We run small handling and machine-tending cells in our own plants, and our own fitters repair them.
We want one small six-axis robot arm, with an air-driven two-finger gripper, for all of these cells.

1. We need 1,000 a year. It should be a middle-priced industrial machine, neither the cheapest nor a showpiece.
2. It carries 6 kg at the tool face, gripper included, with the centre of gravity up to 80 mm in front of the face and 60 mm off its axis. Fast moves load it with three times its weight.
3. Reach is 706.7 mm from the axis of the stand to the centre of the wrist. The wrist centre must also come within 250 mm of the shoulder joint.
4. The first three joints reach at least 270 degrees a second, and the last three at least 340.
5. The arm turns through at least 300 degrees on its stand. The gripper turns at least 300 degrees each way, with air and switch signals connected throughout.
6. It returns to a taught point within 0.05 mm.
7. Our tables have four M10 threads on a 170 mm square. The stand with its sockets may take up 250 by 400 mm. Arm and gripper together weigh at most 60 kg.
8. The tool face follows ISO 9409-1-31.5. Our controllers stay: 230 V servo supplies, 24 V, and a motor plug in a size 10 B housing. Air is at 6 bar.
9. Dust and splashes are normal; we ask for IP54.
10. When power fails, the arm holds its load. If the control fails at full speed, the first three joints must be caught without damage to the structure.
11. Our fitters must be able to change worn drive parts with the arm left on its table.
12. The maker is a machining and assembly shop. Its boring head ends at 100 mm; larger seats have to be milled and gauged.

## Design

**What the load asks of each joint**

I start with the link lengths, because everything else hangs on them. I put the shoulder 400 mm up and 25 mm forward of the stand's axis. The upper arm is 315 mm, and the wrist centre lies 365 mm along and 35 mm above the elbow. Stretched out, that is 25 + 315 + 367 = 707 mm. A longer upper arm of 455 mm with a forearm of 227 mm gives the same reach. Folded to 156 degrees, though, it leaves the wrist about 290 mm from the shoulder, which fails the close-in need. My nearly equal links bring it to 180 mm.

The load is 59 N. With the arm level it acts up to 853 mm from the shoulder, which makes 50 N m. I estimate 10 kg of links beyond the shoulder's own link, centred 0.5 m out, and 9 kg for the upper arm at 0.13 m. They add 61 N m. The other joints follow in the same way:

| Axis | Holding, N m | At three times weight | Drive, rated / peak |
|---|---|---|---|
| 2 | 111 | 333 | 178 / 450 |
| 3 | 50 | 150 | 82 / 170 |
| 4 | 11 | 33 | 20 / 56 |
| 5 | 11 | 33 | 17 / 43 |
| 6 | 3.5 | 11 | 7 / 23 |

Axis 1 lifts nothing. With about 10.5 kg m² on it, its 350 N m peak brings it to 360 degrees a second in 0.19 s.

A balancing spring would relieve axis 2, but the drive holds the arm without one, so I leave it out. For 0.05 mm I want no backlash, so every joint gets a bought strain-wave reducer with its own crossed roller bearing. The motors are 750 W on axes 1 and 2, 400 W on axis 3 and 150 W on the rest, each with a spring-applied brake. Axis 2 sets the speed limit: 300 degrees a second is 50 rpm, and 120:1 makes that 6000 rpm, all that its motor has. Its reducer therefore runs in oil.

**Getting the arm into its own shoulder**

A motor in line under the reducer of axis 1 would be simplest, but it would block the cables' way up the axis. I stand the motor 67 mm behind the axis and drive a hollow reducer by a toothed belt, 96:1 in all. Axis 2 has no room beside it, so its motor lies on the axis inside the arm's hub.

Hanging the upper arm on one reducer bearing would save parts. I support it on both sides, with the reducer on the left and a thin ball bearing on a hollow stub on the right. The stub gives the cables a way across the joint. With drive and stub fitted, the arm is 152 mm wide, while the cheeks of the column stand 110 mm apart. A one-piece column could never take it, so the right cheek is a separate casting, dowelled and screwed on. Its bearing seat is 114.3 mm, beyond the boring head, so it is finish-milled and gauged. The base's seats of 115 and 160 mm and the column's 105 mm seat for the seal's running ring need the same, which the model asks for only at the cheek so far. The outer ring floats by 0.2 mm, and the reducer alone locates the joint.

The elbow is easier. The housing goes into the arm's fork first, and reducer and stub are pushed in from outside.

At the wrist, a motor for axis 6 beyond axis 5 would be 95 mm long, more than the 80 mm from wrist centre to tool face. Both wrist motors therefore lie across the forearm. One drives axis 5 by belt. The other drives a cross shaft on axis 5 and a pair of mitre gears. The price is that bending the wrist also turns axis 6, and the controller has to correct for it.

**Castings, covers and seams**

The base, column, cheek, upper arm, elbow, forearm and wrist are hollow, with seats on several sides. At 1,000 a year I have them sand cast in A356, delivered in T6, with 1.2 degrees of draft and 2 mm of machining stock. Walls are 7 mm in the upper arm and 5 mm in elbow and forearm. Dies would have to earn their cost on seven large shapes, and milling from solid would turn most of the metal into chips.

The covers are moulded in PC-ABS, and one belt cover fits both sides of the forearm. A steel sleeve at each screw carries the clamping force, so the foam gasket beneath is always squeezed from 1.5 to 1.0 mm. Plates that seal on machined faces get 0.5 mm rubber. Lip seals close the turning seams of axes 1 and 4 and the reducer sides of axes 3 and 5; sealed bearings close the other sides of those two.

**Lines through turning joints**

One harness runs from the rear sockets to all six motors. It twists inside the hollow reducers of axes 1 and 4, and swings past axes 2 and 3 on the side away from their reducers. Clips hold it before and after each of these four joints. A valve island in the forearm feeds the gripper through an outer hose 350 mm long.

Wound round axis 6, that hose could not follow 300 degrees each way. I put a bought rotary union with two air ways and four slip rings behind the gripper. A pin from the wrist holds its housing, so the hose follows axis 5 only.

**When the control fails**

On axis 1 a lug on the column strikes a slider, which crushes an aluminium tube. I estimate 6 kN over 31 mm, about 185 J, and 240 J with friction. The stretched arm and its motor's rotor carry about 207 J at full speed. The tube is then renewed. Axis 2 lands on a polyurethane apron in front and on two 25 mm buffers behind. Axis 3 has a 15 mm buffer at each end.

**Assembly and service**

The harness is laid through base and column while the base is open below, then the floor goes on. The upper arm goes into the column before its right cheek. The harness is drawn through the cheek as that goes on, and only then fed into the arm and on, link by link. The plates of the belt motors have 4 mm of slot travel, and no driven pulley has an outer flange, so belts slide on slack.

**Check against the brief**

The model that follows does not yet ask for the gauged seats in base and column, nor have the changes asked for below to the stops, the base and the harness. All of this must be in it before it is released.

- Load: the torques above cover it, to be tested. The 750 W motors and the reducers of axes 2 and 3 are shorter than usual for their ratings, and the supplier must confirm them. Gripper and fittings weigh about 1 kg. A workpiece at the fingertips lies 133 mm in front of the tool face, not 80, so the wrist carries about 4 kg there. The gripper itself is weaker: 125 N a finger with friction of 0.15 holds 38 N, or 1.3 kg at three times weight. Heavier pieces need fingers that reach under them.
- Reach: met, 706.7 mm, and 180 mm close in with the present stops of axis 3.
- Speed: met on the drives' ratings, 300 degrees a second at the slowest of the first three joints and 381 at the slowest of the last three. Axis 2 needs its motor's full 6000 rpm for this, which the supplier must confirm too.
- Turning: met, 340 degrees on the stand and 350 each way at the gripper.
- Repeatability: to be tested.
- Table: met. The stand is 214 mm wide and about 345 mm long with its sockets. Axis 2 reacts with up to 450 N m, and the upright arm that it throws pushes with some 500 N at 400 mm height, which adds 200 N m. Over 190 mm that puts 1.7 kN on each of two M10 bolts, which in class 8.8 are tightened to some 25 kN. The forces of the new stops still have to be checked on them.
- Mass: met by estimate, 51 kg with the gripper.
- Tool face, motor plug, supplies and air: met. The face has the standard's 31.5 mm bolt circle, 40 mm spigot and 20 mm bore, and the plug a 10 B housing. The motors take 230 V, brakes and boards 24 V, and the valves up to 7 bar.
- IP54: to be tested.
- Holding on power loss: brakes on all six axes, to be tested under load. A gripper worked by air alone would keep its piece only while the air stays on, and only if its valve closes it at rest. This one is closed by a spring as well, and its valve gives air to the closing side at rest. I allow 15 mm of length for the spring, which the supplier must confirm; whether the spring alone holds the heaviest piece through a stop has to be tested.
- Overrun at full speed: axis 1 is caught only if its drive is cut, and is to be tested. A drive that pushes on at 153 N m adds about 42 J over those 31 mm, and 249 J is more than the 240 J. At its 350 N m peak it adds 96 J, so the tube must be made stronger, to take all 303 J without help from friction, and lug and slider checked for the higher force. Axis 2 misses: its front apron takes about 4 J and its rear buffers about 38 J of some 102 J in arm and load, to which the motor's rotor adds more. At a teaching speed of 250 mm/s arm and load carry only about 0.3 J, but whether the stops then also bear the weight and a drive that pushes on has to be worked out. Axis 3 misses too: at the same rate for its size, each of its buffers takes about 3 J of more than 40 J. Both axes need crushable stops like that of axis 1, sized for arm, load, rotor, the weight that pulls them on and a drive at its peak. Their stroke has to be worked out and may cost some of the joints' travel, but axis 3 must still fold to 144 degrees to bring the wrist within 250 mm of the shoulder.
- Repair on the table: missed for axis 1, whose belt is reached from below. The belts of axes 1 and 4, the reducers of axes 1, 3 and 4 and the drive of axis 2 also need the harness drawn back, because it has no plugs at the joints. The belts of axes 3, 5 and 6 lie under side covers. The base needs an opening in its rear, covered by the connector box, through which belt and motor of axis 1 can be changed, and the harness needs plugs in base, column and elbow, with couplings for its two air tubes. Room for these and for the boards now on the rear wall, and the stiffness of the opened base, have to be worked out.
- Cost: not costed, so a middle price isn't shown. It has to be worked out from quotes for 1,000 a year.

Two lines work hard. The air tubes through axis 4 twist by about 650 degrees a metre, where 600 is usual, and the outer hose bends to about 44 mm, where 49 is usual. Before release the tubes need 309 mm between their clips instead of 285, and the hose a wider bow, unless their makers allow the present values. Both also need a life test.

design.py (build123d, millimetres) builds the pieces and their assembly, and ends with product, the parts list, where each made piece names the folder of its shop programs. Its other words: bodies: what moves as one, the first standing still; joins: how the copies of a body hold; joints: a tree, each at 0 in the pose drawn; after: joints that move first; couples: gears, screws, belts and cables; followers: pushed along until they touch; springs: their two ends; cables: drawn only; order: each copy with the way it comes from, and how far; show: about six seconds of the product at work; stands: false if it is held, hung or bolted down; mounted: what a wall, door or bench holds; pushed: stays until it is moved on; yearly: how many are made in a year; spec: the ratings, loads, sizes and flows of such a product; drives: what moves each axis; tools: tool points with their payload; unit: two parts of one bought reducer or screw; harnesses: wires and cables with their ends, holds and runs, cut to length; tolerances: datums, sizes and fits that matter, by piece. Part 1 of 5:

FILE: design.py
import functools
import math
from collections import namedtuple

from build123d import *


# ================================================================ axes
SHOULDER_X, SHOULDER_Z = 25, 400
ARM_L, ELBOW_Z, FORE_L, FLANGE_X = 315, 35, 365, 80
POSE = {"A1": 0, "A2": -57, "A3": 74.5, "A4": 17, "A5": 35, "A6": -26}
RANGES = {"A1": (-170, 170), "A2": (-190, 45), "A3": (-120, 156), "A4": (-185, 185), "A5": (-120, 120), "A6": (-350, 350)}
SPEEDS = {"A1": 360, "A2": 300, "A3": 360, "A4": 381, "A5": 388, "A6": 615}
# Each link's frame has x along the link and y to the robot's left.
BASE = Rot(0, 0, -90)
COLUMN = BASE * Rot(0, 0, POSE["A1"])
ARM = COLUMN * Pos(SHOULDER_X, 0, SHOULDER_Z) * Rot(0, POSE["A2"], 0)
ELBOW = ARM * Pos(ARM_L, 0, 0) * Rot(0, POSE["A3"], 0)
FORE = ELBOW * Pos(FORE_L, 0, ELBOW_Z) * Rot(POSE["A4"], 0, 0)
WRIST = FORE * Rot(0, POSE["A5"], 0)
TOOL = WRIST * Pos(FLANGE_X, 0, 0) * Rot(POSE["A6"], 0, 0)


def polar(r, angle, x=0, y=0):
    return (x + r * math.cos(math.radians(angle)), y + r * math.sin(math.radians(angle)))


def circle_of(d, angles, start=0):
    """Points on a bolt circle: so many at even steps, or at the angles listed."""
    return [polar(d / 2, start + a) for a in ([360 * k / angles for k in range(angles)] if isinstance(angles, int) else angles)]


def both(*points):
    return [(x, s * y) for x, y in points for s in (1, -1)]


def flip(points):
    return [(x, -y) for x, y in points]


def bowed(r, bow, run):
    """The height of a long arc of radius bow, so far from where it leaves a round end of radius r."""
    return r - bow + math.copysign(math.sqrt(bow ** 2 - run ** 2), bow)


def round_row(x, r, mid=0):
    return (x, r, mid - r, mid + r, r * (1 - math.sin(math.pi / 8)), 22.5, 22.5)


# ================================================================ general sizes
PLAY, PRESS, RACE_FIT, PIN_FIT = 0.04, 0.09, 0.008, 0.03  # play of pilots; interference of sleeves and the seal track, of bearing rings on their k5 seats, and of metal pressed into a casting
FLOAT = 0.2  # room behind the ring of a support bearing that slides: the reducer's bearing locates the joint
BOARD_T, BOARD_HOLE = 1.6, 3.2
GAP, DRAFT, STOCK = 1, 1.2, 2  # between links; of castings, in degrees; for machining
COVER_WALL, GASKET_T, GASKET_GAP, GASKET_W = 2.2, 1.5, 1, 4  # the gaskets under plastic covers are of closed-cell foam
FLAT_T, FLAT_GAP, FOAM_T, FOAM_GAP = 0.5, 0.4, 2, 1.4  # gaskets under plates, free and squeezed: rubber on machined faces, foam on a cast one
WELLS, WELL_FLOOR, WELL_WALL = {2.5: 5.1, 3: 6.4}, 2, 1.6  # where a cover's screw sits, by thread
LIMITERS, LIMITER_L = {2.5: (2.7, 3.4), 3: (3.2, 4)}, GASKET_GAP + WELL_FLOOR  # the steel sleeve in each well takes the screw's load and sets the gasket's squeeze
GATE_D, GATES = 3, {"arm": (250, 38), "belt": (-68, 30), "elbow": (0, 10), "cap": (0, 15)}  # a pin inside each cover takes the gate, clear of the faces that seal
# A side cover: x of its nose's centre, the nose's radius, the radii of its front and back edges, its rear corners, and its levels from the rim to the flat face: height, inset, x of the rear end.
SideCover, SIDE_M, SIDE_EDGE = namedtuple("SideCover", "x r bows corner levels"), 2.5, 3.4
PITCHES = {2.5: 0.45, 3: 0.5, 4: 0.7, 5: 0.8, 6: 1, 8: 1.25, 12: 1.75}
CLEARANCE = {2.5: 2.9, 3: 3.4, 4: 4.5, 5: 5.5, 6: 6.6, 10: 11}
HEADS = {2.5: 4.5, 3: 5.5, 4: 7, 5: 8.5, 6: 10}
KEYS = {2.5: 2, 3: 2.5, 4: 3, 5: 4, 6: 5}
TWELVE_OF_SIXTEEN = tuple(90 * k + a for k in range(4) for a in (-22.5, 0, 22.5))

# ================================================================ bought drive units
# Strain wave units with crossed roller output: the flange stands on z = 0, the output face lies at out_z, the input end at -in_z.
Reducer = namedtuple("Reducer", "name ratio od ft pcd n m body depth out_z in_z bore shaft out_d out_pcd out_n out_m in_d in_pcd in_n in_m grams")
GEAR_1 = Reducer("high-torque hollow unit 32, 80 to 1, 153 N m, 395 peak", 80, 147, 11, 132, 12, 5, 115, 32.5, 25, 39.5, 36, 44, 97, 84, TWELVE_OF_SIXTEEN, 5, 54, 45, 6, 4, (3150, 950, 280))
GEAR_2 = Reducer("high-torque slim unit 32, 120 to 1, 178 N m, 459 peak, oil-filled, to 7000 rpm", 120, 110, 30, 100, TWELVE_OF_SIXTEEN, 5, 88, 0, 42, -1, 14, 30, 78, 60, 16, 5, 30, 0, 0, 0, (1180, 1220, 115))
GEAR_3 = Reducer("high-torque flat unit 25, 80 to 1, 82 N m, 178 peak", 80, 94, 6, 85, 12, 4, 75, 2, 31, 6, 19, 32, 64, 42, 16, 4, 32, 25.5, 6, 3, (460, 520, 140))
GEAR_4 = Reducer("high-torque hollow unit 17, 80 to 1, 29 N m, 56 peak", 80, 84, 7, 74, 12, 3, 64, 28.5, 20, 35.5, 19, 24, 54, 40, 12, 3, 32, 25.5, 6, 3, (760, 230, 85))
GEAR_5 = Reducer("flat unit 17, 80 to 1, 22 N m, 43 peak", 80, 74, 5, 67, 8, 3, 60, 0, 26, 3, 0, 22, 50, 26, 8, 4, 22, 14, 4, 3, (225, 300, 35))
GEAR_6 = Reducer("high-torque shaft-input unit 14, 50 to 1, 7 N m, 23 peak", 50, 76, 11, 67, tuple(22.5 + 45 * k for k in range(8)), 3, 58, 18, 14, 33, 0, 12, 54, 47, 8, 3, 14, 0, 0, 0, (480, 170, 45))
PILOT = 2  # how far an output enters its link
DOWELS, DOWEL_D, DOWEL_L, DOWEL_IN = {GEAR_2: circle_of(70, 4, 11.25), GEAR_3: circle_of(56, 2)}, 4, 14, 7  # they share the torque of axes 2 and 3 with the screws
# Servo motors with brake, resolver and temperature sensor: the face lies on z = 0, the shaft points to +z, the sockets look to +x.
Motor = namedtuple("Motor", "name side corner pilot pcd m flange frame brake_d brake cap_d cap shaft length shoulder plug grams")
LARGE = Motor("750 W 230 V, 2.4 N m, 7.2 peak, to 6000 rpm, 80 square, short frame", 80, 102, 70, 90, 5, 8, 62, 60, 19, 46, 13, 14, 35.5, 8, "Mini-Fit 2x3", (1750, 400))
MEDIUM = Motor("400 W 230 V, 1.3 N m, 3.8 peak, to 6000 rpm, 60 square", 60, 80, 50, 70, 4, 8, 76, 52, 31, 46, 13, 14, 28, 3, "Mini-Fit 2x3", (1230, 250))
SMALL = Motor("150 W 230 V, 0.32 N m, 0.95 peak, to 6500 rpm, 40 square", 40, 54, 30, 46, 3, 6, 58, 38, 25, 37, 12, 8, 17, 5, "Micro-Fit 2x3", (510, 90))
SOCKETS = {"Mini-Fit 2x3": (14.2, 10, 9.2), "Micro-Fit 2x3": (10.3, 7.3, 6.2), "JST GH 10": (14.1, 4.6, 3.2), "JST GH 4": (6.6, 4.6, 3.2), "JST SH 5": (6.3, 3.1, 2.7)}
SOCKET_X, SOCKET_Y = 8, 8
Key = namedtuple("Key", "width length out")
SHAFT_KEYS, KEY_FROM = {14: Key(5, 20, 2), 8: Key(3, 8, 1.2)}, 2  # DIN 6885 A, in the sizes that servo motors have on these shafts; how far from the shoulder a key begins
Pulley = namedtuple("Pulley", "pitch teeth flange_d flange face hub_d hub bore m screw_z grams")
PULLEY_1 = Pulley(5, 30, 51, 1.5, 17, 33, 8, 14, 4, 5, 94)
PULLEY_3 = Pulley(5, 20, 35, 1, 16, 27, 8, 14, 4, 5, 37)
PULLEY_4 = Pulley(3, 30, 32, 1, 10, 14, 3, 8, 3, 7, 19)
PULLEY_5 = Pulley(3, 30, 32, 1, 10, 0, 0, 8, 3, 6, 18)
PULLEY_6 = Pulley(3, 24, 26, 1, 10, 0, 0, 8, 3, 6, 11)
CROSS_PULLEY = Pulley(3, 24, 0, 0, 12, 0, 0, 8, 3, 6, 10)  # no driven pulley has an outer flange, so each belt slides on slack
Profile = namedtuple("Profile", "width land back depth root_r tip_r tooth_w tooth")
HTD, HTD_FLANK = {3: Profile(9, 0.38, 0.8, 1.28, 0.91, 0.3, 1.8, 1.15), 5: Profile(15, 0.57, 1.17, 2.16, 1.56, 0.48, 3.05, 1.94)}, 7
Belt = namedtuple("Belt", "pitch length driven motor")
BELT_1, BELT_3, BELT_4, BELT_5, BELT_6 = Belt(5, 300, 36, 30), Belt(5, 425, 24, 20), Belt(3, 180, 36, 30), Belt(3, 276, 30, 30), Belt(3, 345, 24, 24)
TEETH_FROM, INPUT_THREAD = {1: 5, 3: 0.5, 4: 0.5, 5: -1.5}, 7  # from a wave generator's end to its pulley's teeth; depth of its threads
TAKE_UP = 4  # a motor seat's travel in its slots
WASHERS = {4: (9, 0.8), 6: (12, 1.6)}  # the seats' screws carry captive washers that bridge the slots, ISO 10673 N: outside and thickness by thread
MITRE_TEETH, MITRE_MODULE, MITRE_BACK, MITRE_FACE, MITRE_HUB, MITRE_SCREW = 25, 1, 23, 5, 20, 18
# Bearings and seals: bore, outside, width.
BEARING_2, BEARING_3, BEARING_5, BEARING_6 = (101.6, 114.3, 6.35), (70, 90, 10), (50, 62, 6), (8, 16, 5)
SEAL_1, SEAL_3, SEAL_5 = (110, 130, 10), (75, 90, 8), (60, 72, 7)
SEAL_2 = (17, 25, 4)  # keeps the oil in the reducer of axis 2
SEAL_TRACK = (105, 110, 13)  # the hardened, ground ring on which the seal of axis 1 runs
SEAL_4, SEAL_4_SEAT = (85, 88.4, 3.2), 2  # an axial lip in the seam of axis 4
PLUG_2, PLUG_4, WINDOW_PLUG = (32, 5), (52, 4), (47, 4)  # sealing caps; that of axis 2 closes the reducer's own output once the oil is in


def centres(belt):
    """The distance between a belt's pulleys."""
    free = belt.length - belt.pitch * (belt.driven + belt.motor) / 2
    return round((free + math.sqrt(free ** 2 - 2 * (belt.pitch * (belt.driven - belt.motor) / math.pi) ** 2)) / 4, 1)


# ================================================================ base
BASE_R, BASE_H, BASE_ROOM_R, BASE_MOUTH_R = 107, 232, 94, 89
FOOT, FOOT_H, FOOT_FLAT_H = 105, 18, 100
FOOT_BOLTS, FOOT_PINS = both((85, 85), (-85, 85)), [(60, 95), (-60, -95)]  # four M10 and two pins of 8
HUMP_X, HUMP_Y, HUMP_H = -124, 72, 188
SEAT_1_Z, DECK_Z, MOTOR_1_Z, SEAT_1_T = 196, 176, 118, 6
MOTOR_1_X, OUT_1_Z = -centres(BELT_1), SEAT_1_Z + GEAR_1.out_z
SEAT_1_SCREWS, MOTOR_WELL = both((-34, 52), (-52, 52)), (HUMP_X + 11, -40, -44, 44, 6)
RING_D, RING_SPIGOT, RING_T, RING_SCREWS = 186, 160, 6, circle_of(174, 6, 30)  # seal carrier
FLOOR_R, FLOOR_T, FLOOR_SCREWS = 101, 4, circle_of(190, (25, 80, 135, -25, -80, -135))
FLOOR_RELIEF = 1  # the robot stands on its machined foot, not on the floor plate
FLOOR_TOP = FLOOR_RELIEF + FLOOR_T
BOX_L, BOX_WALL, BOX_FLANGE, PANEL_T = 70, 7, 8, 4  # connector box
BOX_SCREWS = [(s * 58, z) for s in (1, -1) for z in (40, 156)]
PANEL_X, PANEL_SCREWS = HUMP_X - BOX_L, [(s * 62, z) for s in (1, -1) for z in (14, 96, 178)]
X30_AT, X30_CUT, X30_HOLES = (26, 62), (35, 66), (32, 83)  # housing of size 10 B
X30_DEPTH, X30_SCREWS = 12, [(X30_AT[0] + s * X30_HOLES[0] / 2, X30_AT[1] + t * X30_HOLES[1] / 2) for s in (1, -1) for t in (1, -1)]
PANEL_PORTS = {"data": ((-32, 62), 20, 1.5), "probe": ((-32, 104), 16, 1.5), "network": ((-12, 26), 16, 1.5), "air": ((-42, 26), 12, 1), "vent": ((-32, 144), 12, 1)}
EARTH_AT, LUG_T, PORT_DEPTH = (26, 126), 0.8, 9
RDC_SIZE, RDC_Z, EDS_SIZE, EDS_Z, IO_SIZE, STANDOFF_H = (100, 76), 108, (40, 20), 164, (41, 66), 6  # boards
RDC_HOLES, EDS_HOLES, IO_HOLES = both((45, 33), (-45, 33)), [(15.5, 0), (-15.5, 0)], [(-12, 28), (-12, -28), (16, 28)]
# The root of the column's lug strikes a slider at the rear, which crushes an aluminium tube on either side
# A tube folds under the blow, and is renewed after a crash.
CRUSH_TUBE, SLIDER_PIN = (10, 12, 50), (10, 26)
SLIDER, SHOE_H, SHOE_T, SLIDER_NECK, SLIDER_HEAD, SLIDER_HEAD_H = (50, 50, 22), 20, 6, 17, 20, 9
STOP_1_Z, TRACK_Z, TRACK_SLOT, TRACK_PLAY = 224, 205, 43, 0.3
TRACK_X, TRACK_Y = HUMP_X + SLIDER[2] + 2 * TRACK_PLAY, SLIDER_NECK / 2 + CRUSH_TUBE[2] + TRACK_PLAY
STOP_COVER, STOP_COVER_T, STOP_COVER_SCREWS = (-HUMP_Y, HUMP_Y, -15, 17, 4), 4, [(s * 65.5, z) for s in (1, -1) for z in (-8, 10)]
# The clips of the base hang under a bracket, so that they are closed from below before the floor goes on
CLIP_BRACKET_Z, CLIP_BRACKET_T, CLIP_BRACKET_W, CLIP_BRACKET_SCREWS, BASE_CLIPS = 22, 4, 16, both((-18, 74)), [(-34, -14), (-96, -32)]

# ================================================================ column
# A row: place along the link, half width, low side, high side, corner, crown of the sides and of top and bottom in degrees.
COLUMN_R, COLUMN_Z = 105, BASE_H + GAP
HUB_R, HUB_Y, CHEEK_Y, CHEEK_FLANGE = 62, 53, 55, 10
COLUMN_ROWS = (round_row(COLUMN_Z - 8, COLUMN_R), round_row(255, COLUMN_R), (330, 104, -104, 116, 54, 23, 20), (395, 103, -82, 130, 36, 24, 14), (432, 99, -80, 130, 35, 24, 14), (470, 86, -80, 130, 35, 24, 14))
SCOOP_R, COLUMN_EDGE = 63, 7
FLOOR_Z, LEDGE_Z, SADDLE_Z, BAND_X, BAND_Z = 244, 306, 317, (21, 28), 334
LUG_R, LUG_Y, LUG_Z, LUG_BLEND = 117, 8, 226, 4
SLEEVE_1 = (58, 33, 28, 112)  # head, tube, bore, length
CHEEK_SCREWS, CHEEK_PINS = [(72, 254), (-72, 252), (38, 284), (-62, 304)], [(48, 254), (-72, 278)]
WINDOW = (-48, 20, 248, 298)  # cable way into the cheek
CAP_D, CAP_Y, CAP_SCREWS = 96, 90, circle_of(84, (0, 180, 270))
CAP_BORE, CAP_RING_T, CAP_BEVEL = 74, 5, 2  # the opening under the right cap, bevelled toward the cable
SADDLE_HOLE, SADDLE_T, SADDLE_TUCK, SADDLE_SCREWS = 96, 2, 3, both((-53, 14), (-40, 38))  # the lid's front edge is tucked into a groove in the band
Buffer = namedtuple("Buffer", "d high m stud")
STOPS_2, STOP_2_Z, BUFFER = both((-72.5, 14)), 315, Buffer(25, 13, 8, 10)  # axis 2 stops backward on two buffers
BEVEL_X, BEVEL_LEAN, BEVEL_L, BEVEL_W = -77, 30, 38, 12  # the cheeks' inner rear edges are bevelled, and so stay clear of the arm while it squeezes the buffers
# The plain slope under the hub lies flush from cheek to cheek; it is of polyurethane, crowned so that the arm's neck lies along it, stops axis 2 forward, and sits on two pins
APRON = ((BAND_X[1], LEDGE_Z), (56.5, LEDGE_Z), (56.5, 312.8), (49, 320.4), (40, 327), (BAND_X[1], 332))
APRON_W, APRON_PINS, APRON_PIN = 2 * CHEEK_Y - 0.6, both((38, 36)), (4, 12)
PAD_Y, PAD_Z = 106, 274
COLUMN_POST, EARTH_POST, COLUMN_POST_H = polar(GEAR_1.out_pcd / 2, 225), polar(GEAR_1.out_pcd / 2, 135), 30

# ================================================================ upper arm
FORK_R, FORK_Y, FORK_FLOOR, FORK_SPLIT, FORK_W = 55, 49, 56, 66, 96
# Hub, neck and fork are one skin. From the side, its front and back are long arcs that blend into the hub's circle; each other size eases from one (x, value) to the next.
ARM_BOWS, ARM_BLEND, ARM_CROWN, ARM_STEP = (1650, 5400), 80, 5, 7.5
ARM_WIDTHS, ARM_CORNERS = ((22, 57.5), (92, 50), (145, 84)), ((10, 6), (85, 9), (130, 14))
HOLLOW_Y, FRONT_HOLLOW, BACK_HOLLOW = 40, ((0, 2), (160, 11), (215, 11), (280, 0)), ((0, 2), (70, 0))  # the hollow runs down the front and round the hub: half width, depths
ARM_THREAD = (86, 6, 48)  # for a hose holder on the neck: x, z and its face
ARM_WALL, ARM_SLOT = 7, ((165, -62), (204, -14), (211.5, 4), (178.5, 62))
MOTOR_2_Y, SEAT_2_T, SPIGOT_2, SPIGOT_2_D = 32, 7, 4, 47
SEAT_2_TURN = 11.25
SEAT_2_PINS, SEAT_2_PIN, GEAR_2_ROOM = circle_of(GEAR_2.pcd, 2, SEAT_2_TURN), (4, 12), 0.4  # two pins locate the motor seat by a hole and a slot, and its turned bore centres the reducer
# The bearing of axis 2 is pressed on a ground stub, and its outer ring slides in an H7 seat of the cheek; it is changed with the cheek off
STUB_2_PILOT, STUB_2_IN, STUB_2_BORE, STUB_2_L, STUB_2_WEB, STUB_2_CHORD, STUB_2_TURN = 100, 8, 92, 14, 4, 18, 40
STUB_2_PRESS, JOURNAL_2 = 0.13, BEARING_2[0] + 0.02  # the pilot is u6 in H7, and stays tight in the warm hub; the journal closes a little as it goes in
WINDOW_2, WINDOW_3 = (41.5, 41.5, 12), (33.5, 32, 9.5)  # milled ways for the motors: half length, half height, corner
OUT_2_Y, BEARING_2_Y = MOTOR_2_Y + SEAT_2_T + GEAR_2.out_z, CHEEK_Y + 0.5
O_RING, O_RING_SEAT, RETAINER_D, RETAINER_T = (72, 2), 1.6, 22, 3
MOTOR_3_Z, SEAT_T = 4, 4
MOTOR_3_X = round(ARM_L - math.sqrt(centres(BELT_3) ** 2 - MOTOR_3_Z ** 2), 1)
SEAT_3_SCREWS = both((6, 37), (24, 37))
OUT_3_Y, BEARING_3_Y = FORK_FLOOR + GEAR_3.ft - GEAR_3.out_z, 52
ARM_COVER = SideCover(ARM_L, FORK_R, ARM_BOWS, 17, ((0, 0, 119), (17, 0.6, 132), (FORK_W - FORK_SPLIT - GASKET_GAP, 12.5, 147)))
ARM_COVER_SCREWS = (*((x, s * round(bowed(FORK_R, bow, ARM_L - x) - 5, 1)) for x in (141, 212, 283) for s, bow in zip((-1, 1), ARM_BOWS)), *both(polar(50.4, 40, ARM_L)))
# At each end of its range the elbow housing meets a buffer that is screwed onto a spot face in the fork's root
FORK_BUFFER, FORK_STOPS, FORK_STOP_SINK = Buffer(15, 6, 5, 5), ((0, 48), (2, 36)), 0.8  # each stop: its face of the root, and how far along that it lies
SHOULDER_CLIP, ARM_CLIP, LOOP_CLIP, CLIP_POST_H = (13, -23), (186, 40), (234, 16), 8

# ================================================================ elbow housing
ELBOW_Y, ELBOW_HUB_R, NECK_R, SEAM_X, ELBOW_BACK, ELBOW_WALL = FORK_Y - GAP, 52, 46, 152, -54, 5
ELBOW_ROWS = ((-72, 27, -17, 47, 19, 18, 18), (-66, 36, -27, 58, 22, 14, 16), (ELBOW_BACK, 42, -35, 66, 24, 11, 16), (-30, 45, -41, 74, 27, 10, 19), (0, 46, -43, 79, 29, 10, 20), (45, 46, -42, 81, 30, 10, 21),
              (80, 46, -38, 81, 29, 11, 21), (104, 46, -29, 81, 29, 15, 22), round_row(SEAM_X - 19, NECK_R, ELBOW_Z), round_row(SEAM_X + 38, NECK_R, ELBOW_Z))
ELBOW_COVER_SCREWS = ((34, 42, 10), (-34, 42, 170), (30, -20, -40), (-30, -20, 220))  # y, z, and the way in which the well opens
WALL_T = 6  # between a pitch axis's output and its screw heads
STUB_3_PILOT, STUB_3_BORE, STUB_3_PCD, STUB_3_L = 52, 44, 61, 17
STUB_3_SCREWS, STUB_3_CLIP = circle_of(STUB_3_PCD, 6, 30), polar(29, 50)
REAMER_WAY = (31.5, 4, 3.2)  # two notches in the stub's bore let drill and reamer reach the output's dowel holes: half length, half height, corner
ELBOW_CLIP, ELBOW_EARTH, BOSS_W = (30.5, 6), (-30.5, 6), 11  # on two lugs in the rear opening
OUT_4_X = SEAM_X + GAP + PILOT
SEAT_4_X, MOTOR_4_Z = OUT_4_X - GEAR_4.out_z, ELBOW_Z - centres(BELT_4)
# The motor of axis 4 hangs on a collar that is screwed to the back of its reducer, and is open below for the belt
COLLAR_4, COLLAR_4_H, COLLAR_4_CUT, COLLAR_4_PCD, GEAR_4_TURN = (43, 62), 22, -10, 52, 15
SEAT_4_SCREWS, COLLAR_4_ANGLES, COLLAR_4_FOOT = circle_of(COLLAR_4_PCD, (30, 150, 190)), (0, 60, 120, 170), 14
MOTOR_4_X = SEAT_4_X - GEAR_4.depth - COLLAR_4_H - SEAT_T
STOP_RING_D, DRAG_R, DRAG_W, DRAG_DEPTH = 85, 37, 6.4, 3  # sliding stop of axis 4
STOP_RING_T, STOP_RING_SINK = SEAM_X - SEAT_4_X - GEAR_4.ft, 6.5
DRAG_GROOVE, DRAG_SLOT, DRAG_PIECE = 330, 68, 12  # degrees between the centres of their round ends
NECK_BOSS, BELT_WINDOW = (122, 47), (84, 15, 39.5)  # a thread for a hose holder; x, z and floor of the window through which the belt of axis 4 is set

# ================================================================ forearm
FORE_X0 = SEAM_X + GAP - FORE_L
FORE_R, FORE_Y, FORE_SPLIT, FORE_W, FORE_WALL = 44, 43, 53, 70, 5
FORE_ROWS = (round_row(FORE_X0 - 20, NECK_R), round_row(FORE_X0 + 4, NECK_R), (-184, 49, -46, 46, 24, 15, 13), (-164, 64, -46, 46, 20, 9, 4), (-146, FORE_W, -46, 46, 18, 8, 1.5), (-90, FORE_W, -46, 46, 16, 7, 1),
             (-30, FORE_W, -FORE_R, FORE_R, 15, 7, 1), (0, FORE_W, -FORE_R, FORE_R, 15, 7, 1))
FORE_SLOT, FORE_ROOT, FORE_FLOOR = ((-81, -52), (-58.5, -13), (-58.5, 13), (-81, 52)), -70, FORE_X0 + 9
SLEEVE_4, FORE_POST_H, PLUG_4_X = (30, 18, 16, 78), 30, FORE_ROOT + 1.5
FORE_LUG, FORE_LUG_Y, FORE_CLIP, FORE_EARTH = (-190, -159, -10, 16, 4), (38, 47), (-164.5, -4), (-164.5, 10)  # a lug inside the right flank carries a clip's post and the earth screw
FORE_BOSS, FORE_BOSS_Z, FORE_THREADS, FORE_ROOT_R = (10, 36), -50, both((-92, 12)), 4.5  # a boss for a hose holder on the underside; the blend in the fork's root
MOTOR_5_X, MOTOR_6_X, WRIST_MOTOR_Y, WRIST_SEAT_SCREWS = -centres(BELT_5), -centres(BELT_6), 48, both((8, 28.5), (-8, 28.5))
SEAT_5_Y, BEARING_5_Y = 48, 44
OUT_5_Y = SEAT_5_Y + GEAR_5.ft - GEAR_5.out_z
BELT_COVER = SideCover(0, FORE_R, (-9000, -9000), 22, ((0, 0, -174), (7, 0.25, -169), (FORE_W - FORE_SPLIT - GASKET_GAP, 9, -153)))
FORE_COVER_SCREWS = both((-156, 39.5), (-112, 40.5), (-24, 39.5), polar(39.9, 22.5))
STOP_5_SCREWS, DOG_5, OVERRUN = [(-35, 21.5), (-55, 21.5)], (23, 33.5, 8, 9.5), 0.5  # the dog on the stub, 5 clear of the belt: radii, width, height; it meets its pads so many degrees past the range
WRIST_PAD = (10, 8, 8)  # polyurethane: length, thickness under the blow, width
TOP_PLATE, TOP_Z, TOP_T = (-160, -82, -36, 49), 43, 3
TOP_SCREWS = [(-155, -22), (-155, 22), (-87, -22), (-87, 22)]
HOSE_AT, FITTING_M, HOSE_D, HOSE_BORE, HOSE_DEPTH, HOSE_GRIP = (-130, 37), 16, 14, 10, 13, 5
VALVES, VALVE_H, VALVE_SCREWS = (-146, -96, -26, 6), 19, [(-138, -10), (-104, -10)]
VALVE_PORT_Z, VALVE_OUTLETS, VALVE_INLET_Y, VALVE_EXHAUST_Y, VALVE_PLUG_Y = -14, (-134, -126), -15, -22, -3
ELBOW_FITTING, FITTING_TURN = (24, 17), -15  # how far out and how high the hose leaves it, and how it is turned toward the wrist
IO_X, IO_Y, NETWORK_AT = -139, 43, (-141.5, 17)

# ================================================================ wrist and tool
WRIST_Y, WRIST_TOP, NOSE_R, NOSE_X = FORE_Y - GAP, 41, 38, 56
LID, LID_OPENING, LID_T, LID_SCREWS = (-25, 11, -31, 31), (-20, 6, -19, 18, 4), 3, both((-7, 25))
LID_TOP = WRIST_TOP + 1.5
STUB_5_PILOT, STUB_5_PCD, STUB_5_L, SHIM_D, SHIM_T = 34, 42, 10, 10, 1
CROSS_SHAFT, CROSS_BEARINGS = (10, 65), (MITRE_BACK + SHIM_T, WRIST_MOTOR_Y + SMALL.shoulder - SHIM_T - BEARING_6[2])
SPACER_L = CROSS_BEARINGS[1] - CROSS_BEARINGS[0] - BEARING_6[2]  # between the inner rings
CROSS_KEYS = (MITRE_SCREW, WRIST_MOTOR_Y + SMALL.shoulder + CROSS_PULLEY.screw_z)
FLANGE_D, FLANGE_BORE, FLANGE_PCD, FLANGE_DISC = 40, 20, 31.5, 57  # ISO 9409-1-31.5, with seven M5 and a 5 H7 pin hole
FLANGE_T, FLANGE_BOSS = FLANGE_X - NOSE_X - GEAR_6.out_z, 5
TICKS, TICK_STEP, TICK_DEPTH = 6, 8, 0.6
ADAPTER_D, ADAPTER_T, UNION_D, UNION_CORE, UNION_T, UNION_PCD, UNION_PILOT, UNION_FOOT = 60, 8, 60, 48, 24, 39, 8, 9
UNION_SCREWS, BRACKET_SCREWS, UNION_LEAD = circle_of(UNION_PCD, (20, 160, 200, 340)), circle_of(UNION_PCD, (90, 242, 298)), (15.5, -14)
TORQUE_PIN, TORQUE_PIN_IN, TORQUE_PIN_AT = (5, 40), 8, (-GEAR_6.pcd / 2, 0)
BRUSH_BOX, BRUSH_TURN, UNION_EYE = (28, 44, -14, 14, 4), 162, (15, 1.6)  # the housing of the slip rings' brushes; the wire eye opposite
UNION_ARM = ((4, -26), (25, -10), (32, -40), (32, -53), (21, -53))
BRACKET_ANGLE, BRACKET_Y, BRACKET_AT, BRACKET_LEDGE, BRACKET_HEEL = 45, 30, (-34, 28), 16, -23
BRACKET_D, BRACKET_T, WAIST = UNION_CORE, 7, (12, 12)  # its round flange, and the half sizes of the waist under it
BRACKET_FACE = Plane((BRACKET_AT[0], 0, BRACKET_AT[1]), (0, -1, 0), (-math.sin(math.radians(BRACKET_ANGLE)), 0, math.cos(math.radians(BRACKET_ANGLE))))
GRIPPER_BODY, GRIPPER_GUIDE, GRIPPER_SCREWS, GRIPPER_PORTS = (34, 58, 39), (36, 66, 16), both((9, 20)), [(-11.5, -20), (-4.5, -20)]  # 15 of the body's height is for the closing spring
BRACKET_SIDE = [[polar(depth, -BRACKET_ANGLE, *polar(s * across, BRACKET_ANGLE, *BRACKET_AT)) for across, depth in ((BRACKET_D / 2 + 2, 0), (BRACKET_D / 2 + 2, BRACKET_T), (WAIST[0], BRACKET_T))] for s in (-1, 1)]
BRACKET = [*BRACKET_SIDE[0], (BRACKET_HEEL, 0), (GRIPPER_BODY[0] / 2, 0), (GRIPPER_BODY[0] / 2, BRACKET_LEDGE), (-5, BRACKET_LEDGE), *BRACKET_SIDE[1][::-1]]
WAIST_CUT = [BRACKET_SIDE[0][1], (-38, -8), (BRACKET_HEEL, -8), (BRACKET_HEEL, BRACKET_LEDGE), (3, BRACKET_LEDGE), (3, 30), BRACKET_SIDE[1][1]]
BRACKET_R, FINGER_R = 1.5, 0.8
JAW_Y, JAW_SCREWS, JAW_TRAVEL = 17, [(-6, 11), (6, 11)], (-2.5, 3.5)
FINGER, FINGER_W = ((3, 0), (31, 0), (31, -5), (27, -12), (27, -33), (22, -33), (22, -12), (3, -12)), 20
BLADE_CUT = ((18, -44), (18, -13), (7, -13), (4.5, -31))  # half of what is milled away round a finger's blade
TIP_AT, TIP_D, TIP_L, TIP_SHANK = Plane((0, FINGER[5][0], -26), (1, 0, 0), (0, -1, 0)), 8, 8, (4, 5)
COUPLING_AT, THROTTLES = (22, 35, -47), (-8, 11)  # the hose's socket, along and across the feed-through; the throttles on the bracket's side
# Air comes down the bracket's waist and across to the throttles, and back lower down to the gripper's ports
RETURN_Z, CROSS_BORE, PORT_BORE, PORT_RING, PORT_SEAT = 4.5, 3.5, 2.5, (3.5, 1), (5.6, 0.8)
CROSS_PORTS, RETURN_PORTS = ([(x - THROTTLES[0], z - THROTTLES[1]) for x, _ in GRIPPER_PORTS] for z in (THROTTLES[1], RETURN_Z))
WAIST_WAYS = [BRACKET_FACE.to_local_coords(Vector(x, y, THROTTLES[1])) for (x, _), y in zip(GRIPPER_PORTS, (-8, -1.5))]  # where each way meets its cross bore
WAIST_PORTS, DRIVER_WAY = [(p.X, p.Y) for p in WAIST_WAYS], (5, 32, 60)  # the way for the front screw's driver: diameter, and depths under the flange
THROTTLE_SCREWS, COUPLING_L, COUPLING_THREAD, PLUG_L = [(-11.5, 0), (11.5, 0)], 13, (12, 7), 34
# The gripper's frame: its origin in the middle of the gripper's top, z up.
GRIP = TOOL * Pos(ADAPTER_T + UNION_T, 0, 0) * Rot(0, -BRACKET_ANGLE, 0) * Pos(-BRACKET_AT[0], 0, -BRACKET_AT[1])
JAW_Z = -GRIPPER_BODY[2] - GRIPPER_GUIDE[2]
CLIP_D, ARM_CLIP_D, WRIST_CLIP_D, CLIP_W, CLIP_T = 14, 11.5, 10, 10, 1
CLIP_AT = {d: (0, d / 2 + 6.5, d / 2 + CLIP_T) for d in (CLIP_D, ARM_CLIP_D, WRIST_CLIP_D)}
EARTH_WASHER = (4.3, 8, 0.5)

# ================================================================ zeroing
# A probe screwed onto a cartridge presses its sprung pin on the next link; the axis stands at ZERO_POSE when the pin lies deepest in the notch.
# Axis 6 has no cartridge: the mark on the tool flange is set in line with the topmost of the ticks on its reducer.
ZERO_POSE = {"A1": 0, "A2": -90, "A3": 90, "A4": 0, "A5": 45, "A6": 0}
GAUGE_D, GAUGE_L, GAUGE_TOP, GAUGE_PITCH, GAUGE_BORE, GAUGE_FLOOR = 8, 9, 7, 0.75, 5, -4
GAUGE_PIN, GAUGE_HEAD, GAUGE_REACH, GAUGE_CLIP, GAUGE_SPRING = 3, 3, 13, (1.9, 4.5, 0.5), (0.3, 4.4, 6, 12)  # the spring: wire, outside, coils, free length
NOTCH_D, NOTCH_L, NOTCH_DEPTH, GAUGE_TIP = 6, 5, 1.2, 0.6
GAUGE_SPRING_L, GAUGE_TRAVEL = GAUGE_TOP - GAUGE_HEAD - GAUGE_FLOOR, GAP + NOTCH_DEPTH - GAUGE_TIP / 2
# Each seat in the frame of its link: z looks away from the notch, x runs along it.
GAUGE_SEATS = {1: Plane((-98.5, 0, BASE_H + GAUGE_REACH), (1, 0, 0), (0, 0, 1)),
               2: Plane((45, GAUGE_REACH - CHEEK_Y, 62), (45, 0, 62), (0, 1, 0)),
               3: Plane((ARM_L + 31.5, ELBOW_Y + GAUGE_REACH, -54.5), (31.5, 0, -54.5), (0, 1, 0)),
               4: Plane((SEAM_X + 6, NECK_R + 0.5 + GAUGE_REACH, ELBOW_Z), (1, 0, 0), (0, 1, 0)),
               5: Plane((0, FORE_Y + 1 - GAUGE_REACH, -47.5), (0, 0, 1), (0, -1, 0))}
ZERO_STEPS = {1: Rot(0, 0, ZERO_POSE["A1"]), 2: Pos(SHOULDER_X, 0, SHOULDER_Z) * Rot(0, ZERO_POSE["A2"], 0), 3: Rot(0, -ZERO_POSE["A3"], 0) * Pos(-ARM_L, 0, 0),
              4: Rot(-ZERO_POSE["A4"], 0, 0) * Pos(-FORE_L, 0, -ELBOW_Z), 5: Rot(0, ZERO_POSE["A5"], 0)}
NOTCH_SEATS = {k: Plane(ZERO_STEPS[k] * seat.offset(-GAUGE_REACH).location) for k, seat in GAUGE_SEATS.items()}


# ================================================================ planes, outlines and plain bodies
def top(z, x=0, y=0):
    return Plane((x, y, z), (1, 0, 0), (0, 0, 1))


def under(z, x=0, y=0):
    """Looks down; its y is the link's -y."""
    return Plane((x, y, z), (1, 0, 0), (0, 0, -1))


def left(y, x=0, z=0):
    """Looks to +y; its y is the link's -z."""
    return Plane((x, y, z), (1, 0, 0), (0, 1, 0))


def right(y, x=0, z=0):
    """Lies at -y and looks that way; its y is the link's z."""
    return Plane((x, -y, z), (1, 0, 0), (0, -1, 0))


def front(x, y=0, z=0):
    """Looks to +x; its x and y are the link's y and z."""
    return Plane((x, y, z), (0, 1, 0), (1, 0, 0))


def rear(x, y=0, z=0):
    """Looks to -x; its x and y are the link's -y and z."""
    return Plane((x, y, z), (0, -1, 0), (-1, 0, 0))


def at(plane, point):
    return Plane(plane.from_local_coords(point), plane.x_dir, plane.z_dir)


def outline(points, r=0):
    face = Face(Wire.make_polygon(points))
    face = face if face.normal_at().Z > 0 else Face(Wire.make_polygon(points[::-1]))
    return face.fillet_2d(r, face.vertices()) if r else face


def oblong(x0, x1, y0, y1, r=0):
    return outline([(x0, y0), (x1, y0), (x1, y1), (x0, y1)], r)


def disc(d, x=0, y=0):
    return Face(Wire.make_circle(d / 2, top(0, x, y)))


def window(size, less=0):
    x, y, corner = size
    return oblong(less - x, x - less, less - y, y - less, corner)


def arc_slot(r, width, middle, span):
    a, b, h = middle - span / 2, middle + span / 2, width / 2
    corners = [polar(r + h, a), polar(r + h, middle), polar(r + h, b), polar(h, b + 90, *polar(r, b)), polar(r - h, b), polar(r - h, middle), polar(r - h, a), polar(h, a - 90, *polar(r, a))]
    return Face(Wire([Edge.make_three_point_arc(corners[k], corners[k + 1], corners[(k + 2) % 8]) for k in (0, 2, 4, 6)]))


def slab(plane, face, z0, z1):
    return Solid.extrude(plane.offset(z0) * face, plane.z_dir * (z1 - z0))


def rod(plane, d, z0, z1):
    return Solid.make_cylinder(d / 2, z1 - z0, plane.offset(z0))


def block(x0, x1, y0, y1, z0, z1):
    return slab(Plane.XY, oblong(x0, x1, y0, y1), z0, z1)


def beyond(plane):
    return slab(plane, oblong(-700, 700, -700, 700), 0, 700)


def spun(plane, profile):
    """A body of revolution from points (diameter, height)."""
    return plane * Solid.revolve(Face(Wire.make_polygon([(d / 2, 0, z) for d, z in profile])), 360, Axis.Z)


def drafted(plane, face, reach):
    """Drawn out to both sides of the parting plane, with draft."""
    half = Solid.extrude_taper(plane * face, plane.z_dir * reach, DRAFT)
    return half.fuse(half.mirror(plane))


def lug(plane, width, thickness, height):
    """Stands on the plane, with draft and a rounded end."""
    post = Solid.extrude_taper(plane * oblong(-width / 2, width / 2, -thickness / 2, thickness / 2), plane.z_dir * height, DRAFT)
    return post.fillet(width / 2 - 1.5, post.faces().sort_by(Axis(plane.origin, plane.z_dir))[-1].edges().filter_by(Axis(plane.origin, plane.y_dir)))


def section(x, w, z0, z1, corner, side, crown):
    """A link's outline across x: four crowned sides and four corners, each tangent to the next."""
    mid, h = (z0 + z1) / 2, (z1 - z0) / 2
    ts, tt = math.tan(math.radians(side)), math.tan(math.radians(crown))
    a = (w - (h - corner) * ts / 2, h - corner)
    b = (w - corner, h - (w - corner) * tt / 2)
    rise = (b[1] - a[1] - (a[0] - b[0]) * tt) / (1 - ts * tt)
    knee = (a[0] - rise * ts, a[1] + rise)
    half = [(a[0], -a[1]), (2 * w - a[0], 0), a, knee, b, (0, 2 * h - b[1]), (-b[0], b[1]), (-knee[0], knee[1])]
    ring = [Vector(x, s * y, mid + s * z) for s in (1, -1) for y, z in half]
    return Wire([Edge.make_bezier(ring[k], ring[k + 1], ring[(k + 2) % 16]) for k in range(0, 16, 2)])


def even(rows, step):
    """Rows at even steps, on curves that pass through the given ones and never overshoot them."""
    steps = [math.hypot(b[0] - a[0], max(abs(v - u) for u, v in zip(a[1:4], b[1:4]))) for a, b in zip(rows, rows[1:])]
    rates = [[(v - u) / h for u, v in zip(a, b)] for a, b, h in zip(rows, rows[1:], steps)]
    slopes = [rates[0], *([2 * p * q / (p + q) if p * q > 0 else 0 for p, q in zip(a, b)] for a, b in zip(rates, rates[1:])), rates[-1]]
    out, count = [], round(sum(steps) / step)
    for i in range(count + 1):
        s, k = i * sum(steps) / count, 0
        while k < len(steps) - 1 and s > steps[k]:
            s, k = s - steps[k], k + 1
        t, h = s / steps[k], steps[k]
        out.append([(1 + 2 * t) * (1 - t) ** 2 * a + t * (1 - t) ** 2 * h * p + t * t * (3 - 2 * t) * b + t * t * (t - 1) * h * q for a, b, p, q in zip(rows[k], rows[k + 1], slopes[k], slopes[k + 1])])
    return out


@functools.cache
def body(rows, wall=0, barrel=False, step=12):
    """A smooth solid along x through the rows; with wall, the room inside it; with barrel, its far end is round about y."""
    rows = even(rows, step)
    near = [(rows[max(k - 1, 0)], rows[min(k + 1, len(rows) - 1)]) for k in range(len(rows))]
    thick = [[wall * math.hypot(1, (b[i] - a[i]) / (b[0] - a[0])) for i in (1, 2, 3)] for a, b in near]
    rows = [(r[0], r[1] - t[0], r[2] + t[1], r[3] - t[2], r[4] - 0.62 * wall, r[5], r[6]) for r, t in zip(rows, thick)]
    solid = Solid.make_loft([section(*r) for r in rows])
    if barrel:
        end = Face(section(*rows[-1])).split(Plane.XY)
        solid = solid.fuse(Solid.revolve(end, 180, Axis((rows[-1][0], 0, 0), (0, 1, 0))), tol=1e-4)
    return solid


def blended(solid, plane, r, z0, z1, radius):
    """Joins a round hub to the solid, with a fillet where they meet."""
    joined = (solid + rod(plane, 2 * r, z0, z1)).solid()
    hub = [e for f in joined.faces().filter_by(GeomType.CYLINDER) if abs(f.radius - r) < 0.01 for e in f.edges()]
    return joined.fillet(radius, [e for e in hub if e.geom_type not in (GeomType.CIRCLE, GeomType.LINE)])


# ================================================================ machined features
# Each stands inside "with BuildPart(mode=Mode.SUBTRACT)". Its plane lies on the face and looks out of the metal.
def faced(plane, area, stock=STOCK + 2):
    add(slab(plane, area, 0, stock))


def pocket(plane, area, depth, above=0):
    add(slab(plane, area, -depth, above))


def opened(plane, area, depth, above=0):
    """A cored window or a narrow step, milled round its edge."""
    add(slab(plane, area, -depth, above))


def notched(plane, length, depth):
    """A groove of 90 degrees along the plane's x."""
    add(slab(Plane(plane.origin, plane.y_dir, plane.x_dir), outline([(0, -depth), (depth, 0), (-depth, 0)]), -length / 2, length / 2))


def bore(plane, d, depth, above=0, lead=0, fit=False):
    """A round seat; lead is its chamfer, fit makes it H7."""
    mouth = [(d, -lead), (d + 2 * lead, 0), (0, 0)] if lead else [(d, above), (0, above)]
    add(spun(plane, [(0, -depth), (d, -depth), *mouth]))


def spigot(plane, d, height, clear, lead=0):
    """What is cut away round a spigot whose end lies in the plane."""
    mouth = [(d - 2 * lead, 0), (d, -lead)] if lead else [(d, 0)]
    add(spun(plane, [(d, -height), (clear, -height), (clear, 0), *mouth]))


def back_faced(plane, d, through, stock=STOCK + 1):
    """A face behind a wall, reached through its bore; the plane looks toward that wall."""
    add(rod(plane, d, -stock, 0))


def undercut(plane, d, stock=STOCK + 1):
    """A face behind a flange, reached round its edge from the plane's +x."""
    add(rod(plane, d, -stock, 0))


def drilled(plane, points, d, depth, counterbore=None, countersink=0):
    mouth = [(d, -counterbore[1]), (counterbore[0], -counterbore[1]), (counterbore[0], 0)] if counterbore else [(d, (d - countersink) / 2), (countersink, 0)] if countersink else [(d, 0)]
    add([spun(at(plane, p), [(0, -depth), (d, -depth), *mouth, (0, 0)]) for p in points])


def blind(plane, points, d, depth):
    add([spun(at(plane, p), [(0, -depth - 0.18 * d), (d, -depth), (d, 0), (0, 0)]) for p in points])


def spot_faced(plane, points, d, above=STOCK + 2):
    add([rod(at(plane, p), d, 0, above) for p in points])


def tap_drill(m, pitch):
    return round(m - pitch + 0.001, 1)


def tapped(plane, points, m, depth, through=False, pitch=None):
    """A thread at its major diameter; a blind one is drilled three pitches deeper."""
    pitch = pitch or PITCHES[m]
    core, floor = tap_drill(m, pitch), depth + 3 * pitch
    tip = [(0, -depth)] if through else [(0, -floor - 0.18 * core), (core, -floor), (core, -depth)]
    add([spun(at(plane, p), [*tip, (m, -depth), (m, 0), (0, 0)]) for p in points])


def reamed(plane, points, d, depth, through=False):
    tip = [(0, -depth)] if through else [(0, -depth - 1 - 0.18 * (d - 0.2)), (d - 0.2, -depth - 1), (d - 0.2, -depth)]
    add([spun(at(plane, p), [*tip, (d, -depth), (d, 0), (0, 0)]) for p in points])


def pulley_od(pitch, teeth):
    return round(pitch * teeth / math.pi - 2 * HTD[pitch].land, 2)


def groove_side(pitch, teeth):
    """One side of an HTD groove that opens along x: its bottom, both ends of its flank, and the end of the tip's radius."""
    form, r = HTD[pitch], pulley_od(pitch, teeth) / 2
    centre = r - form.depth + form.root_r
    aside = form.root_r + form.tip_r - centre * math.sin(math.radians(HTD_FLANK))
    tip_angle = HTD_FLANK + math.degrees(math.asin(aside / (r + 0.01 - form.tip_r)))
    return [(r - form.depth, 0), polar(form.root_r, HTD_FLANK + 90, centre), polar(form.tip_r, HTD_FLANK - 90, *polar(r + 0.01 - form.tip_r, tip_angle)), polar(r + 0.01, tip_angle)]

def grooved(plane, pitch, teeth, length):
    """The grooves of an HTD pulley: round bottom, sloping flanks, rounded tips."""
    bottom, foot, shoulder, tip = groove_side(pitch, teeth)
    with BuildLine(mode=Mode.PRIVATE) as groove:
        RadiusArc(bottom, foot, HTD[pitch].root_r)
        Line(foot, shoulder)
        RadiusArc(shoulder, tip, -HTD[pitch].tip_r)
        Line(tip, (tip[0] + 1, 0))
        mirror(about=Plane.XZ)
    add([slab(plane, Face(groove.wire()).rotate(Axis.Z, 360 * k / teeth), -length, 0) for k in range(teeth)])


def key_seat(d, z):
    """The floor of a key's seat, on the +x side of a shaft along z."""
    return Plane((d / 2 + SHAFT_KEYS[d].out - SHAFT_KEYS[d].width, 0, z), (0, 0, 1), (1, 0, 0))


def key_outline(d):
    with BuildSketch(mode=Mode.PRIVATE) as slot:
        SlotOverall(SHAFT_KEYS[d].length, SHAFT_KEYS[d].width)
    return slot.face()


def keyed(d, z):
    depth = SHAFT_KEYS[d].width - SHAFT_KEYS[d].out
    pocket(key_seat(d, z).offset(depth), key_outline(d), depth)


def keyway(d):
    key = SHAFT_KEYS[d]
    add(block(0, d / 2 + key.out + 0.2, -key.width / 2, key.width / 2, 0, 40))


def turned(outside, inside=()):
    """A piece's turned body about z, from its outside and its bore, each as points (diameter, height) from below."""
    add(spun(Plane.XY, [*outside, *(inside[::-1] or [(0, outside[-1][1]), (0, outside[0][1])])]))


def gauge_seat(k, above=STOCK + 2, from_behind=False):
    """Spot face and bore for a zeroing cartridge."""
    seat, length = GAUGE_SEATS[k], GAUGE_REACH - GAP
    bore(seat, 16 if k == 1 else 12, 0, above)
    reamed(Plane(seat.offset(-length).origin, seat.x_dir, -seat.z_dir) if from_behind else seat, [(0, 0)], GAUGE_D, length, through=True)


def notch_seat(k, land=0):
    if land:
        bore(NOTCH_SEATS[k], land, 0, STOCK + 1)
    reamed(NOTCH_SEATS[k], [(0, 0)], NOTCH_D, NOTCH_L)


# ================================================================ castings: each as its outer body and the room that its cores leave
@functools.cache
def base_casting():
    with BuildPart() as outer:
        add(rod(Plane.XY, 2 * BASE_R, -STOCK, BASE_H + STOCK))
        add(drafted(right(0), oblong(-FOOT - 1, FOOT + 1, -6, FOOT_H + 3.8), FOOT) & slab(Plane.XY, oblong(-FOOT - 2, FOOT + 2, -FOOT - 2, FOOT + 2, 20), -STOCK, 30))
        add(drafted(right(0), oblong(HUMP_X - STOCK - 1.5, -40, -12, HUMP_H + 3, 4), HUMP_Y))
        add(drafted(right(0), oblong(HUMP_X - STOCK - 1.5, -60, HUMP_H - 8, STOP_1_Z, 3), HUMP_Y))  # holds the stop
        rib = drafted(right(0), outline([(98, 92), (119, 112), (119, 200), (98, 220)], 6), 16)
        add(rib.fillet(5, [e for f in rib.faces().filter_by(Axis.Y) for e in f.edges()]))
        add([slab(front(0), outline([(s * FOOT, -10), (s * FOOT, FOOT_FLAT_H), (s * (FOOT + 6), FOOT_FLAT_H + 6), (s * (FOOT + 6), -10)]), -60, 60) for s in (1, -1)], mode=Mode.SUBTRACT)
        add(beyond(under(-STOCK)), mode=Mode.SUBTRACT)
    with BuildPart() as room:
        mouth, inside, deck, well = 2 * BASE_MOUTH_R, 2 * BASE_ROOM_R, GEAR_1.body - 2 * STOCK, RING_SPIGOT - 2 * STOCK
        add(spun(Plane.XY, [(0, -10), (mouth, -10), (mouth, 18), (inside, 28), (inside, DECK_Z - 8), (inside - 16, DECK_Z), (deck, DECK_Z), (deck, SEAT_1_Z + STOCK), (inside - 10, SEAT_1_Z + STOCK),
                            (inside, SEAT_1_Z + 7), (inside, SEAT_1_Z + 12), (inside - 10, SEAT_1_Z + 17), (well, SEAT_1_Z + 17), (well, BASE_H + 10), (0, BASE_H + 10)]))
        add([slab(Plane.XY, oblong(-110, -27, *sorted((s * 45, s * 110)), 6), MOTOR_1_Z + SEAT_1_T + 3, DECK_Z + 1) for s in (1, -1)], mode=Mode.SUBTRACT)  # posts of the motor seat
        add([rod(top(MOTOR_1_Z + SEAT_1_T, *p), 13, -STOCK, 5) for p in SEAT_1_SCREWS], mode=Mode.SUBTRACT)
        add(slab(Plane.XY, oblong(*MOTOR_WELL), -10, DECK_Z - 12))  # for the motor
        add(slab(rear(HUMP_X), oblong(-38, 38, 10, 62, 8), -30, 12))  # cable window
        for x, y in CLIP_BRACKET_SCREWS:  # ledges for the clips' bracket
            ledge = top(CLIP_BRACKET_Z + CLIP_BRACKET_T, x, y)
            add([slab(ledge, oblong(-8, 30, -8, 8, 6).rotate(Axis.Z, math.copysign(90, y)), 3, 15), rod(ledge, 13, -STOCK, 5)], mode=Mode.SUBTRACT)
    return outer.part, room.part


def floor_outline(play=0):
    with BuildSketch(mode=Mode.PRIVATE) as plate:
        Circle(FLOOR_R + play)
        add(oblong(HUMP_X + 6 - play, 0, -50 - play, 50 + play, 11))
    return plate.face()


def make_base():
    outer, room = base_casting()
    with BuildPart() as base:
        add(outer - room)
        with BuildPart(mode=Mode.SUBTRACT):  # from below
            faced(under(0), oblong(-135, 125, -110, 110))
            pocket(under(0), floor_outline(0.5), FLOOR_TOP + FLAT_GAP)
            spot_faced(under(MOTOR_1_Z + SEAT_1_T), SEAT_1_SCREWS, 16)
            tapped(under(MOTOR_1_Z + SEAT_1_T), SEAT_1_SCREWS, 6, 12)
            spot_faced(under(CLIP_BRACKET_Z + CLIP_BRACKET_T), CLIP_BRACKET_SCREWS, 16)
            tapped(under(CLIP_BRACKET_Z + CLIP_BRACKET_T), CLIP_BRACKET_SCREWS, 6, 15, through=True)
            tapped(under(FLOOR_TOP + FLAT_GAP), FLOOR_SCREWS, 4, 9)
            for x, y in circle_of(307, 4, 45):  # seats of the bolts' heads
                undercut(Plane((x, y, FOOT_H), (x, y, 0), (0, 0, -1)), 90)
            drilled(under(0), FOOT_BOLTS, CLEARANCE[10], FOOT_H + 3)
            reamed(under(0), flip(FOOT_PINS), 8, 10)
        with BuildPart(mode=Mode.SUBTRACT):  # from above
            faced(top(BASE_H), disc(2 * BASE_R + 4))
            bore(top(BASE_H), RING_D + 0.4, RING_T)
            bore(top(BASE_H - RING_T), RING_SPIGOT, BASE_H - RING_T - SEAT_1_Z, lead=0.5, fit=True)
            bore(top(SEAT_1_Z), GEAR_1.body, GEAR_1.depth + 1, lead=0.8, fit=True)
            tapped(top(SEAT_1_Z), circle_of(GEAR_1.pcd, GEAR_1.n), GEAR_1.m, 11)
            tapped(top(BASE_H - RING_T), RING_SCREWS, 4, 8)
            notch_seat(1)
        with BuildPart(mode=Mode.SUBTRACT):  # rear face, and the stop
            faced(rear(HUMP_X), oblong(-HUMP_Y - 2, HUMP_Y + 2, -4, STOP_1_Z + 4))
            tapped(rear(HUMP_X), BOX_SCREWS, 5, 10)
            tapped(rear(HUMP_X, 0, RDC_Z), RDC_HOLES, 3, 7)
            tapped(rear(HUMP_X, 0, EDS_Z), EDS_HOLES, 3, 7)
            track = SHOE_H / 2 + TRACK_PLAY
            opened(rear(TRACK_X - SHOE_T, 0, TRACK_Z), oblong(-TRACK_SLOT, TRACK_SLOT, -1, BASE_H - TRACK_Z + 5, 10.2), 0, TRACK_X - SHOE_T - HUMP_X)
            for y0, y1, corner in ((2 - TRACK_Y, TRACK_Y - 2, 7.2), (-TRACK_Y, 14 - TRACK_Y, 4.2), (TRACK_Y - 14, TRACK_Y, 4.2)):  # the track, and the tubes' seats at its ends
                opened(rear(TRACK_X, 0, TRACK_Z), oblong(y0, y1, -track, track, corner), 0, TRACK_X - HUMP_X)
            tapped(rear(HUMP_X, 0, TRACK_Z), STOP_COVER_SCREWS, 4, 10)
    return base.part


@functools.cache
def box_casting():
    with BuildPart() as box:
        with BuildSketch(rear(HUMP_X + STOCK)):
            add(oblong(-HUMP_Y, HUMP_Y, 4, HUMP_H, 10))
        extrude(amount=BOX_L + 2 * STOCK, taper=DRAFT)
        with BuildSketch(rear(HUMP_X + STOCK)):
            add(oblong(BOX_WALL + 1 - HUMP_Y, HUMP_Y - BOX_WALL - 1, 5 + BOX_WALL, HUMP_H - BOX_WALL - 1, 4))
        extrude(amount=BOX_L + 2 * STOCK, taper=-DRAFT, mode=Mode.SUBTRACT)
        add([spun(at(rear(HUMP_X), p), [(0, -STOCK), (15, -STOCK), (12, BOX_L + STOCK), (0, BOX_L + STOCK)]) for p in PANEL_SCREWS])
        add([spun(at(rear(HUMP_X), p), [(0, -STOCK), (18, -STOCK), (17, 9), (0, 9)]) for p in BOX_SCREWS])
    return box.part


def make_connector_box():
    area = oblong(-HUMP_Y - 1, HUMP_Y + 1, 3, HUMP_H + 1)
    with BuildPart() as box:
        add(box_casting())
        with BuildPart(mode=Mode.SUBTRACT):
            faced(front(HUMP_X - FLAT_GAP), area)
            drilled(front(HUMP_X - FLAT_GAP), BOX_SCREWS, CLEARANCE[5], 9)
            faced(rear(PANEL_X + FLAT_GAP), area)
            spot_faced(rear(HUMP_X - BOX_FLANGE), BOX_SCREWS, 10)
            tapped(rear(PANEL_X + FLAT_GAP), PANEL_SCREWS, 4, 10)
    return box.part


def column_side_view(inset):
    centre = (SHOULDER_X, SHOULDER_Z)
    with BuildLine(mode=Mode.PRIVATE) as view:
        barrel = ThreePointArc(*(polar(HUB_R + 1, a, *centre) for a in (155, 60, -42)))
        scoop = JernArc(barrel @ 1, barrel % 1, SCOOP_R, 112)
        lip = Line(scoop @ 1, scoop @ 1 + (scoop % 1) * 40)
        back = Line(barrel @ 0, barrel @ 0 - (barrel % 0) * 105)
        heel = JernArc(back @ 1, back % 1, 90, -42)
        Polyline(lip @ 1, ((lip @ 1).X, 200), ((heel @ 1).X, 200), heel @ 1)
    return Face(view.wire().offset_2d(-inset, Kind.INTERSECTION) if inset else view.wire())


@functools.cache
def column_skin(wall=0):
    """Round at the foot, squarer at the shoulder, and scooped out under the barrel."""
    upright = body(COLUMN_ROWS, wall).moved(Plane((0, 0, 0), (0, 0, 1), (1, 0, 0)).location)
    face = right(0) * column_side_view(wall)
    half = Solid.extrude_taper(face, face.normal_at() * (COLUMN_R + 5), DRAFT)
    skin = (upright & half.fuse(half.mirror(Plane.XZ))).solid()
    flanks = [e for f in skin.faces().filter_by(GeomType.BSPLINE) for e in f.edges()]
    rim = [e for e in skin.edges() if e.center().Z > COLUMN_Z and sum(e.is_same(k) for k in flanks) == 1]
    return skin if wall else skin.fillet(COLUMN_EDGE, rim)


def cheek_bevel(side):
    """The wedge that a cheek lacks at its inner rear edge, from the saddle up."""
    toe = STOCK + 1
    foot = outline([(BEVEL_X + x, side * (CHEEK_Y + y)) for x, y in ((toe, -toe), (-BEVEL_W, -toe), (-BEVEL_W, BEVEL_W))])
    rise, run = polar(BEVEL_L, BEVEL_LEAN)
    return Solid.extrude(top(SADDLE_Z) * foot, (run, 0, rise))
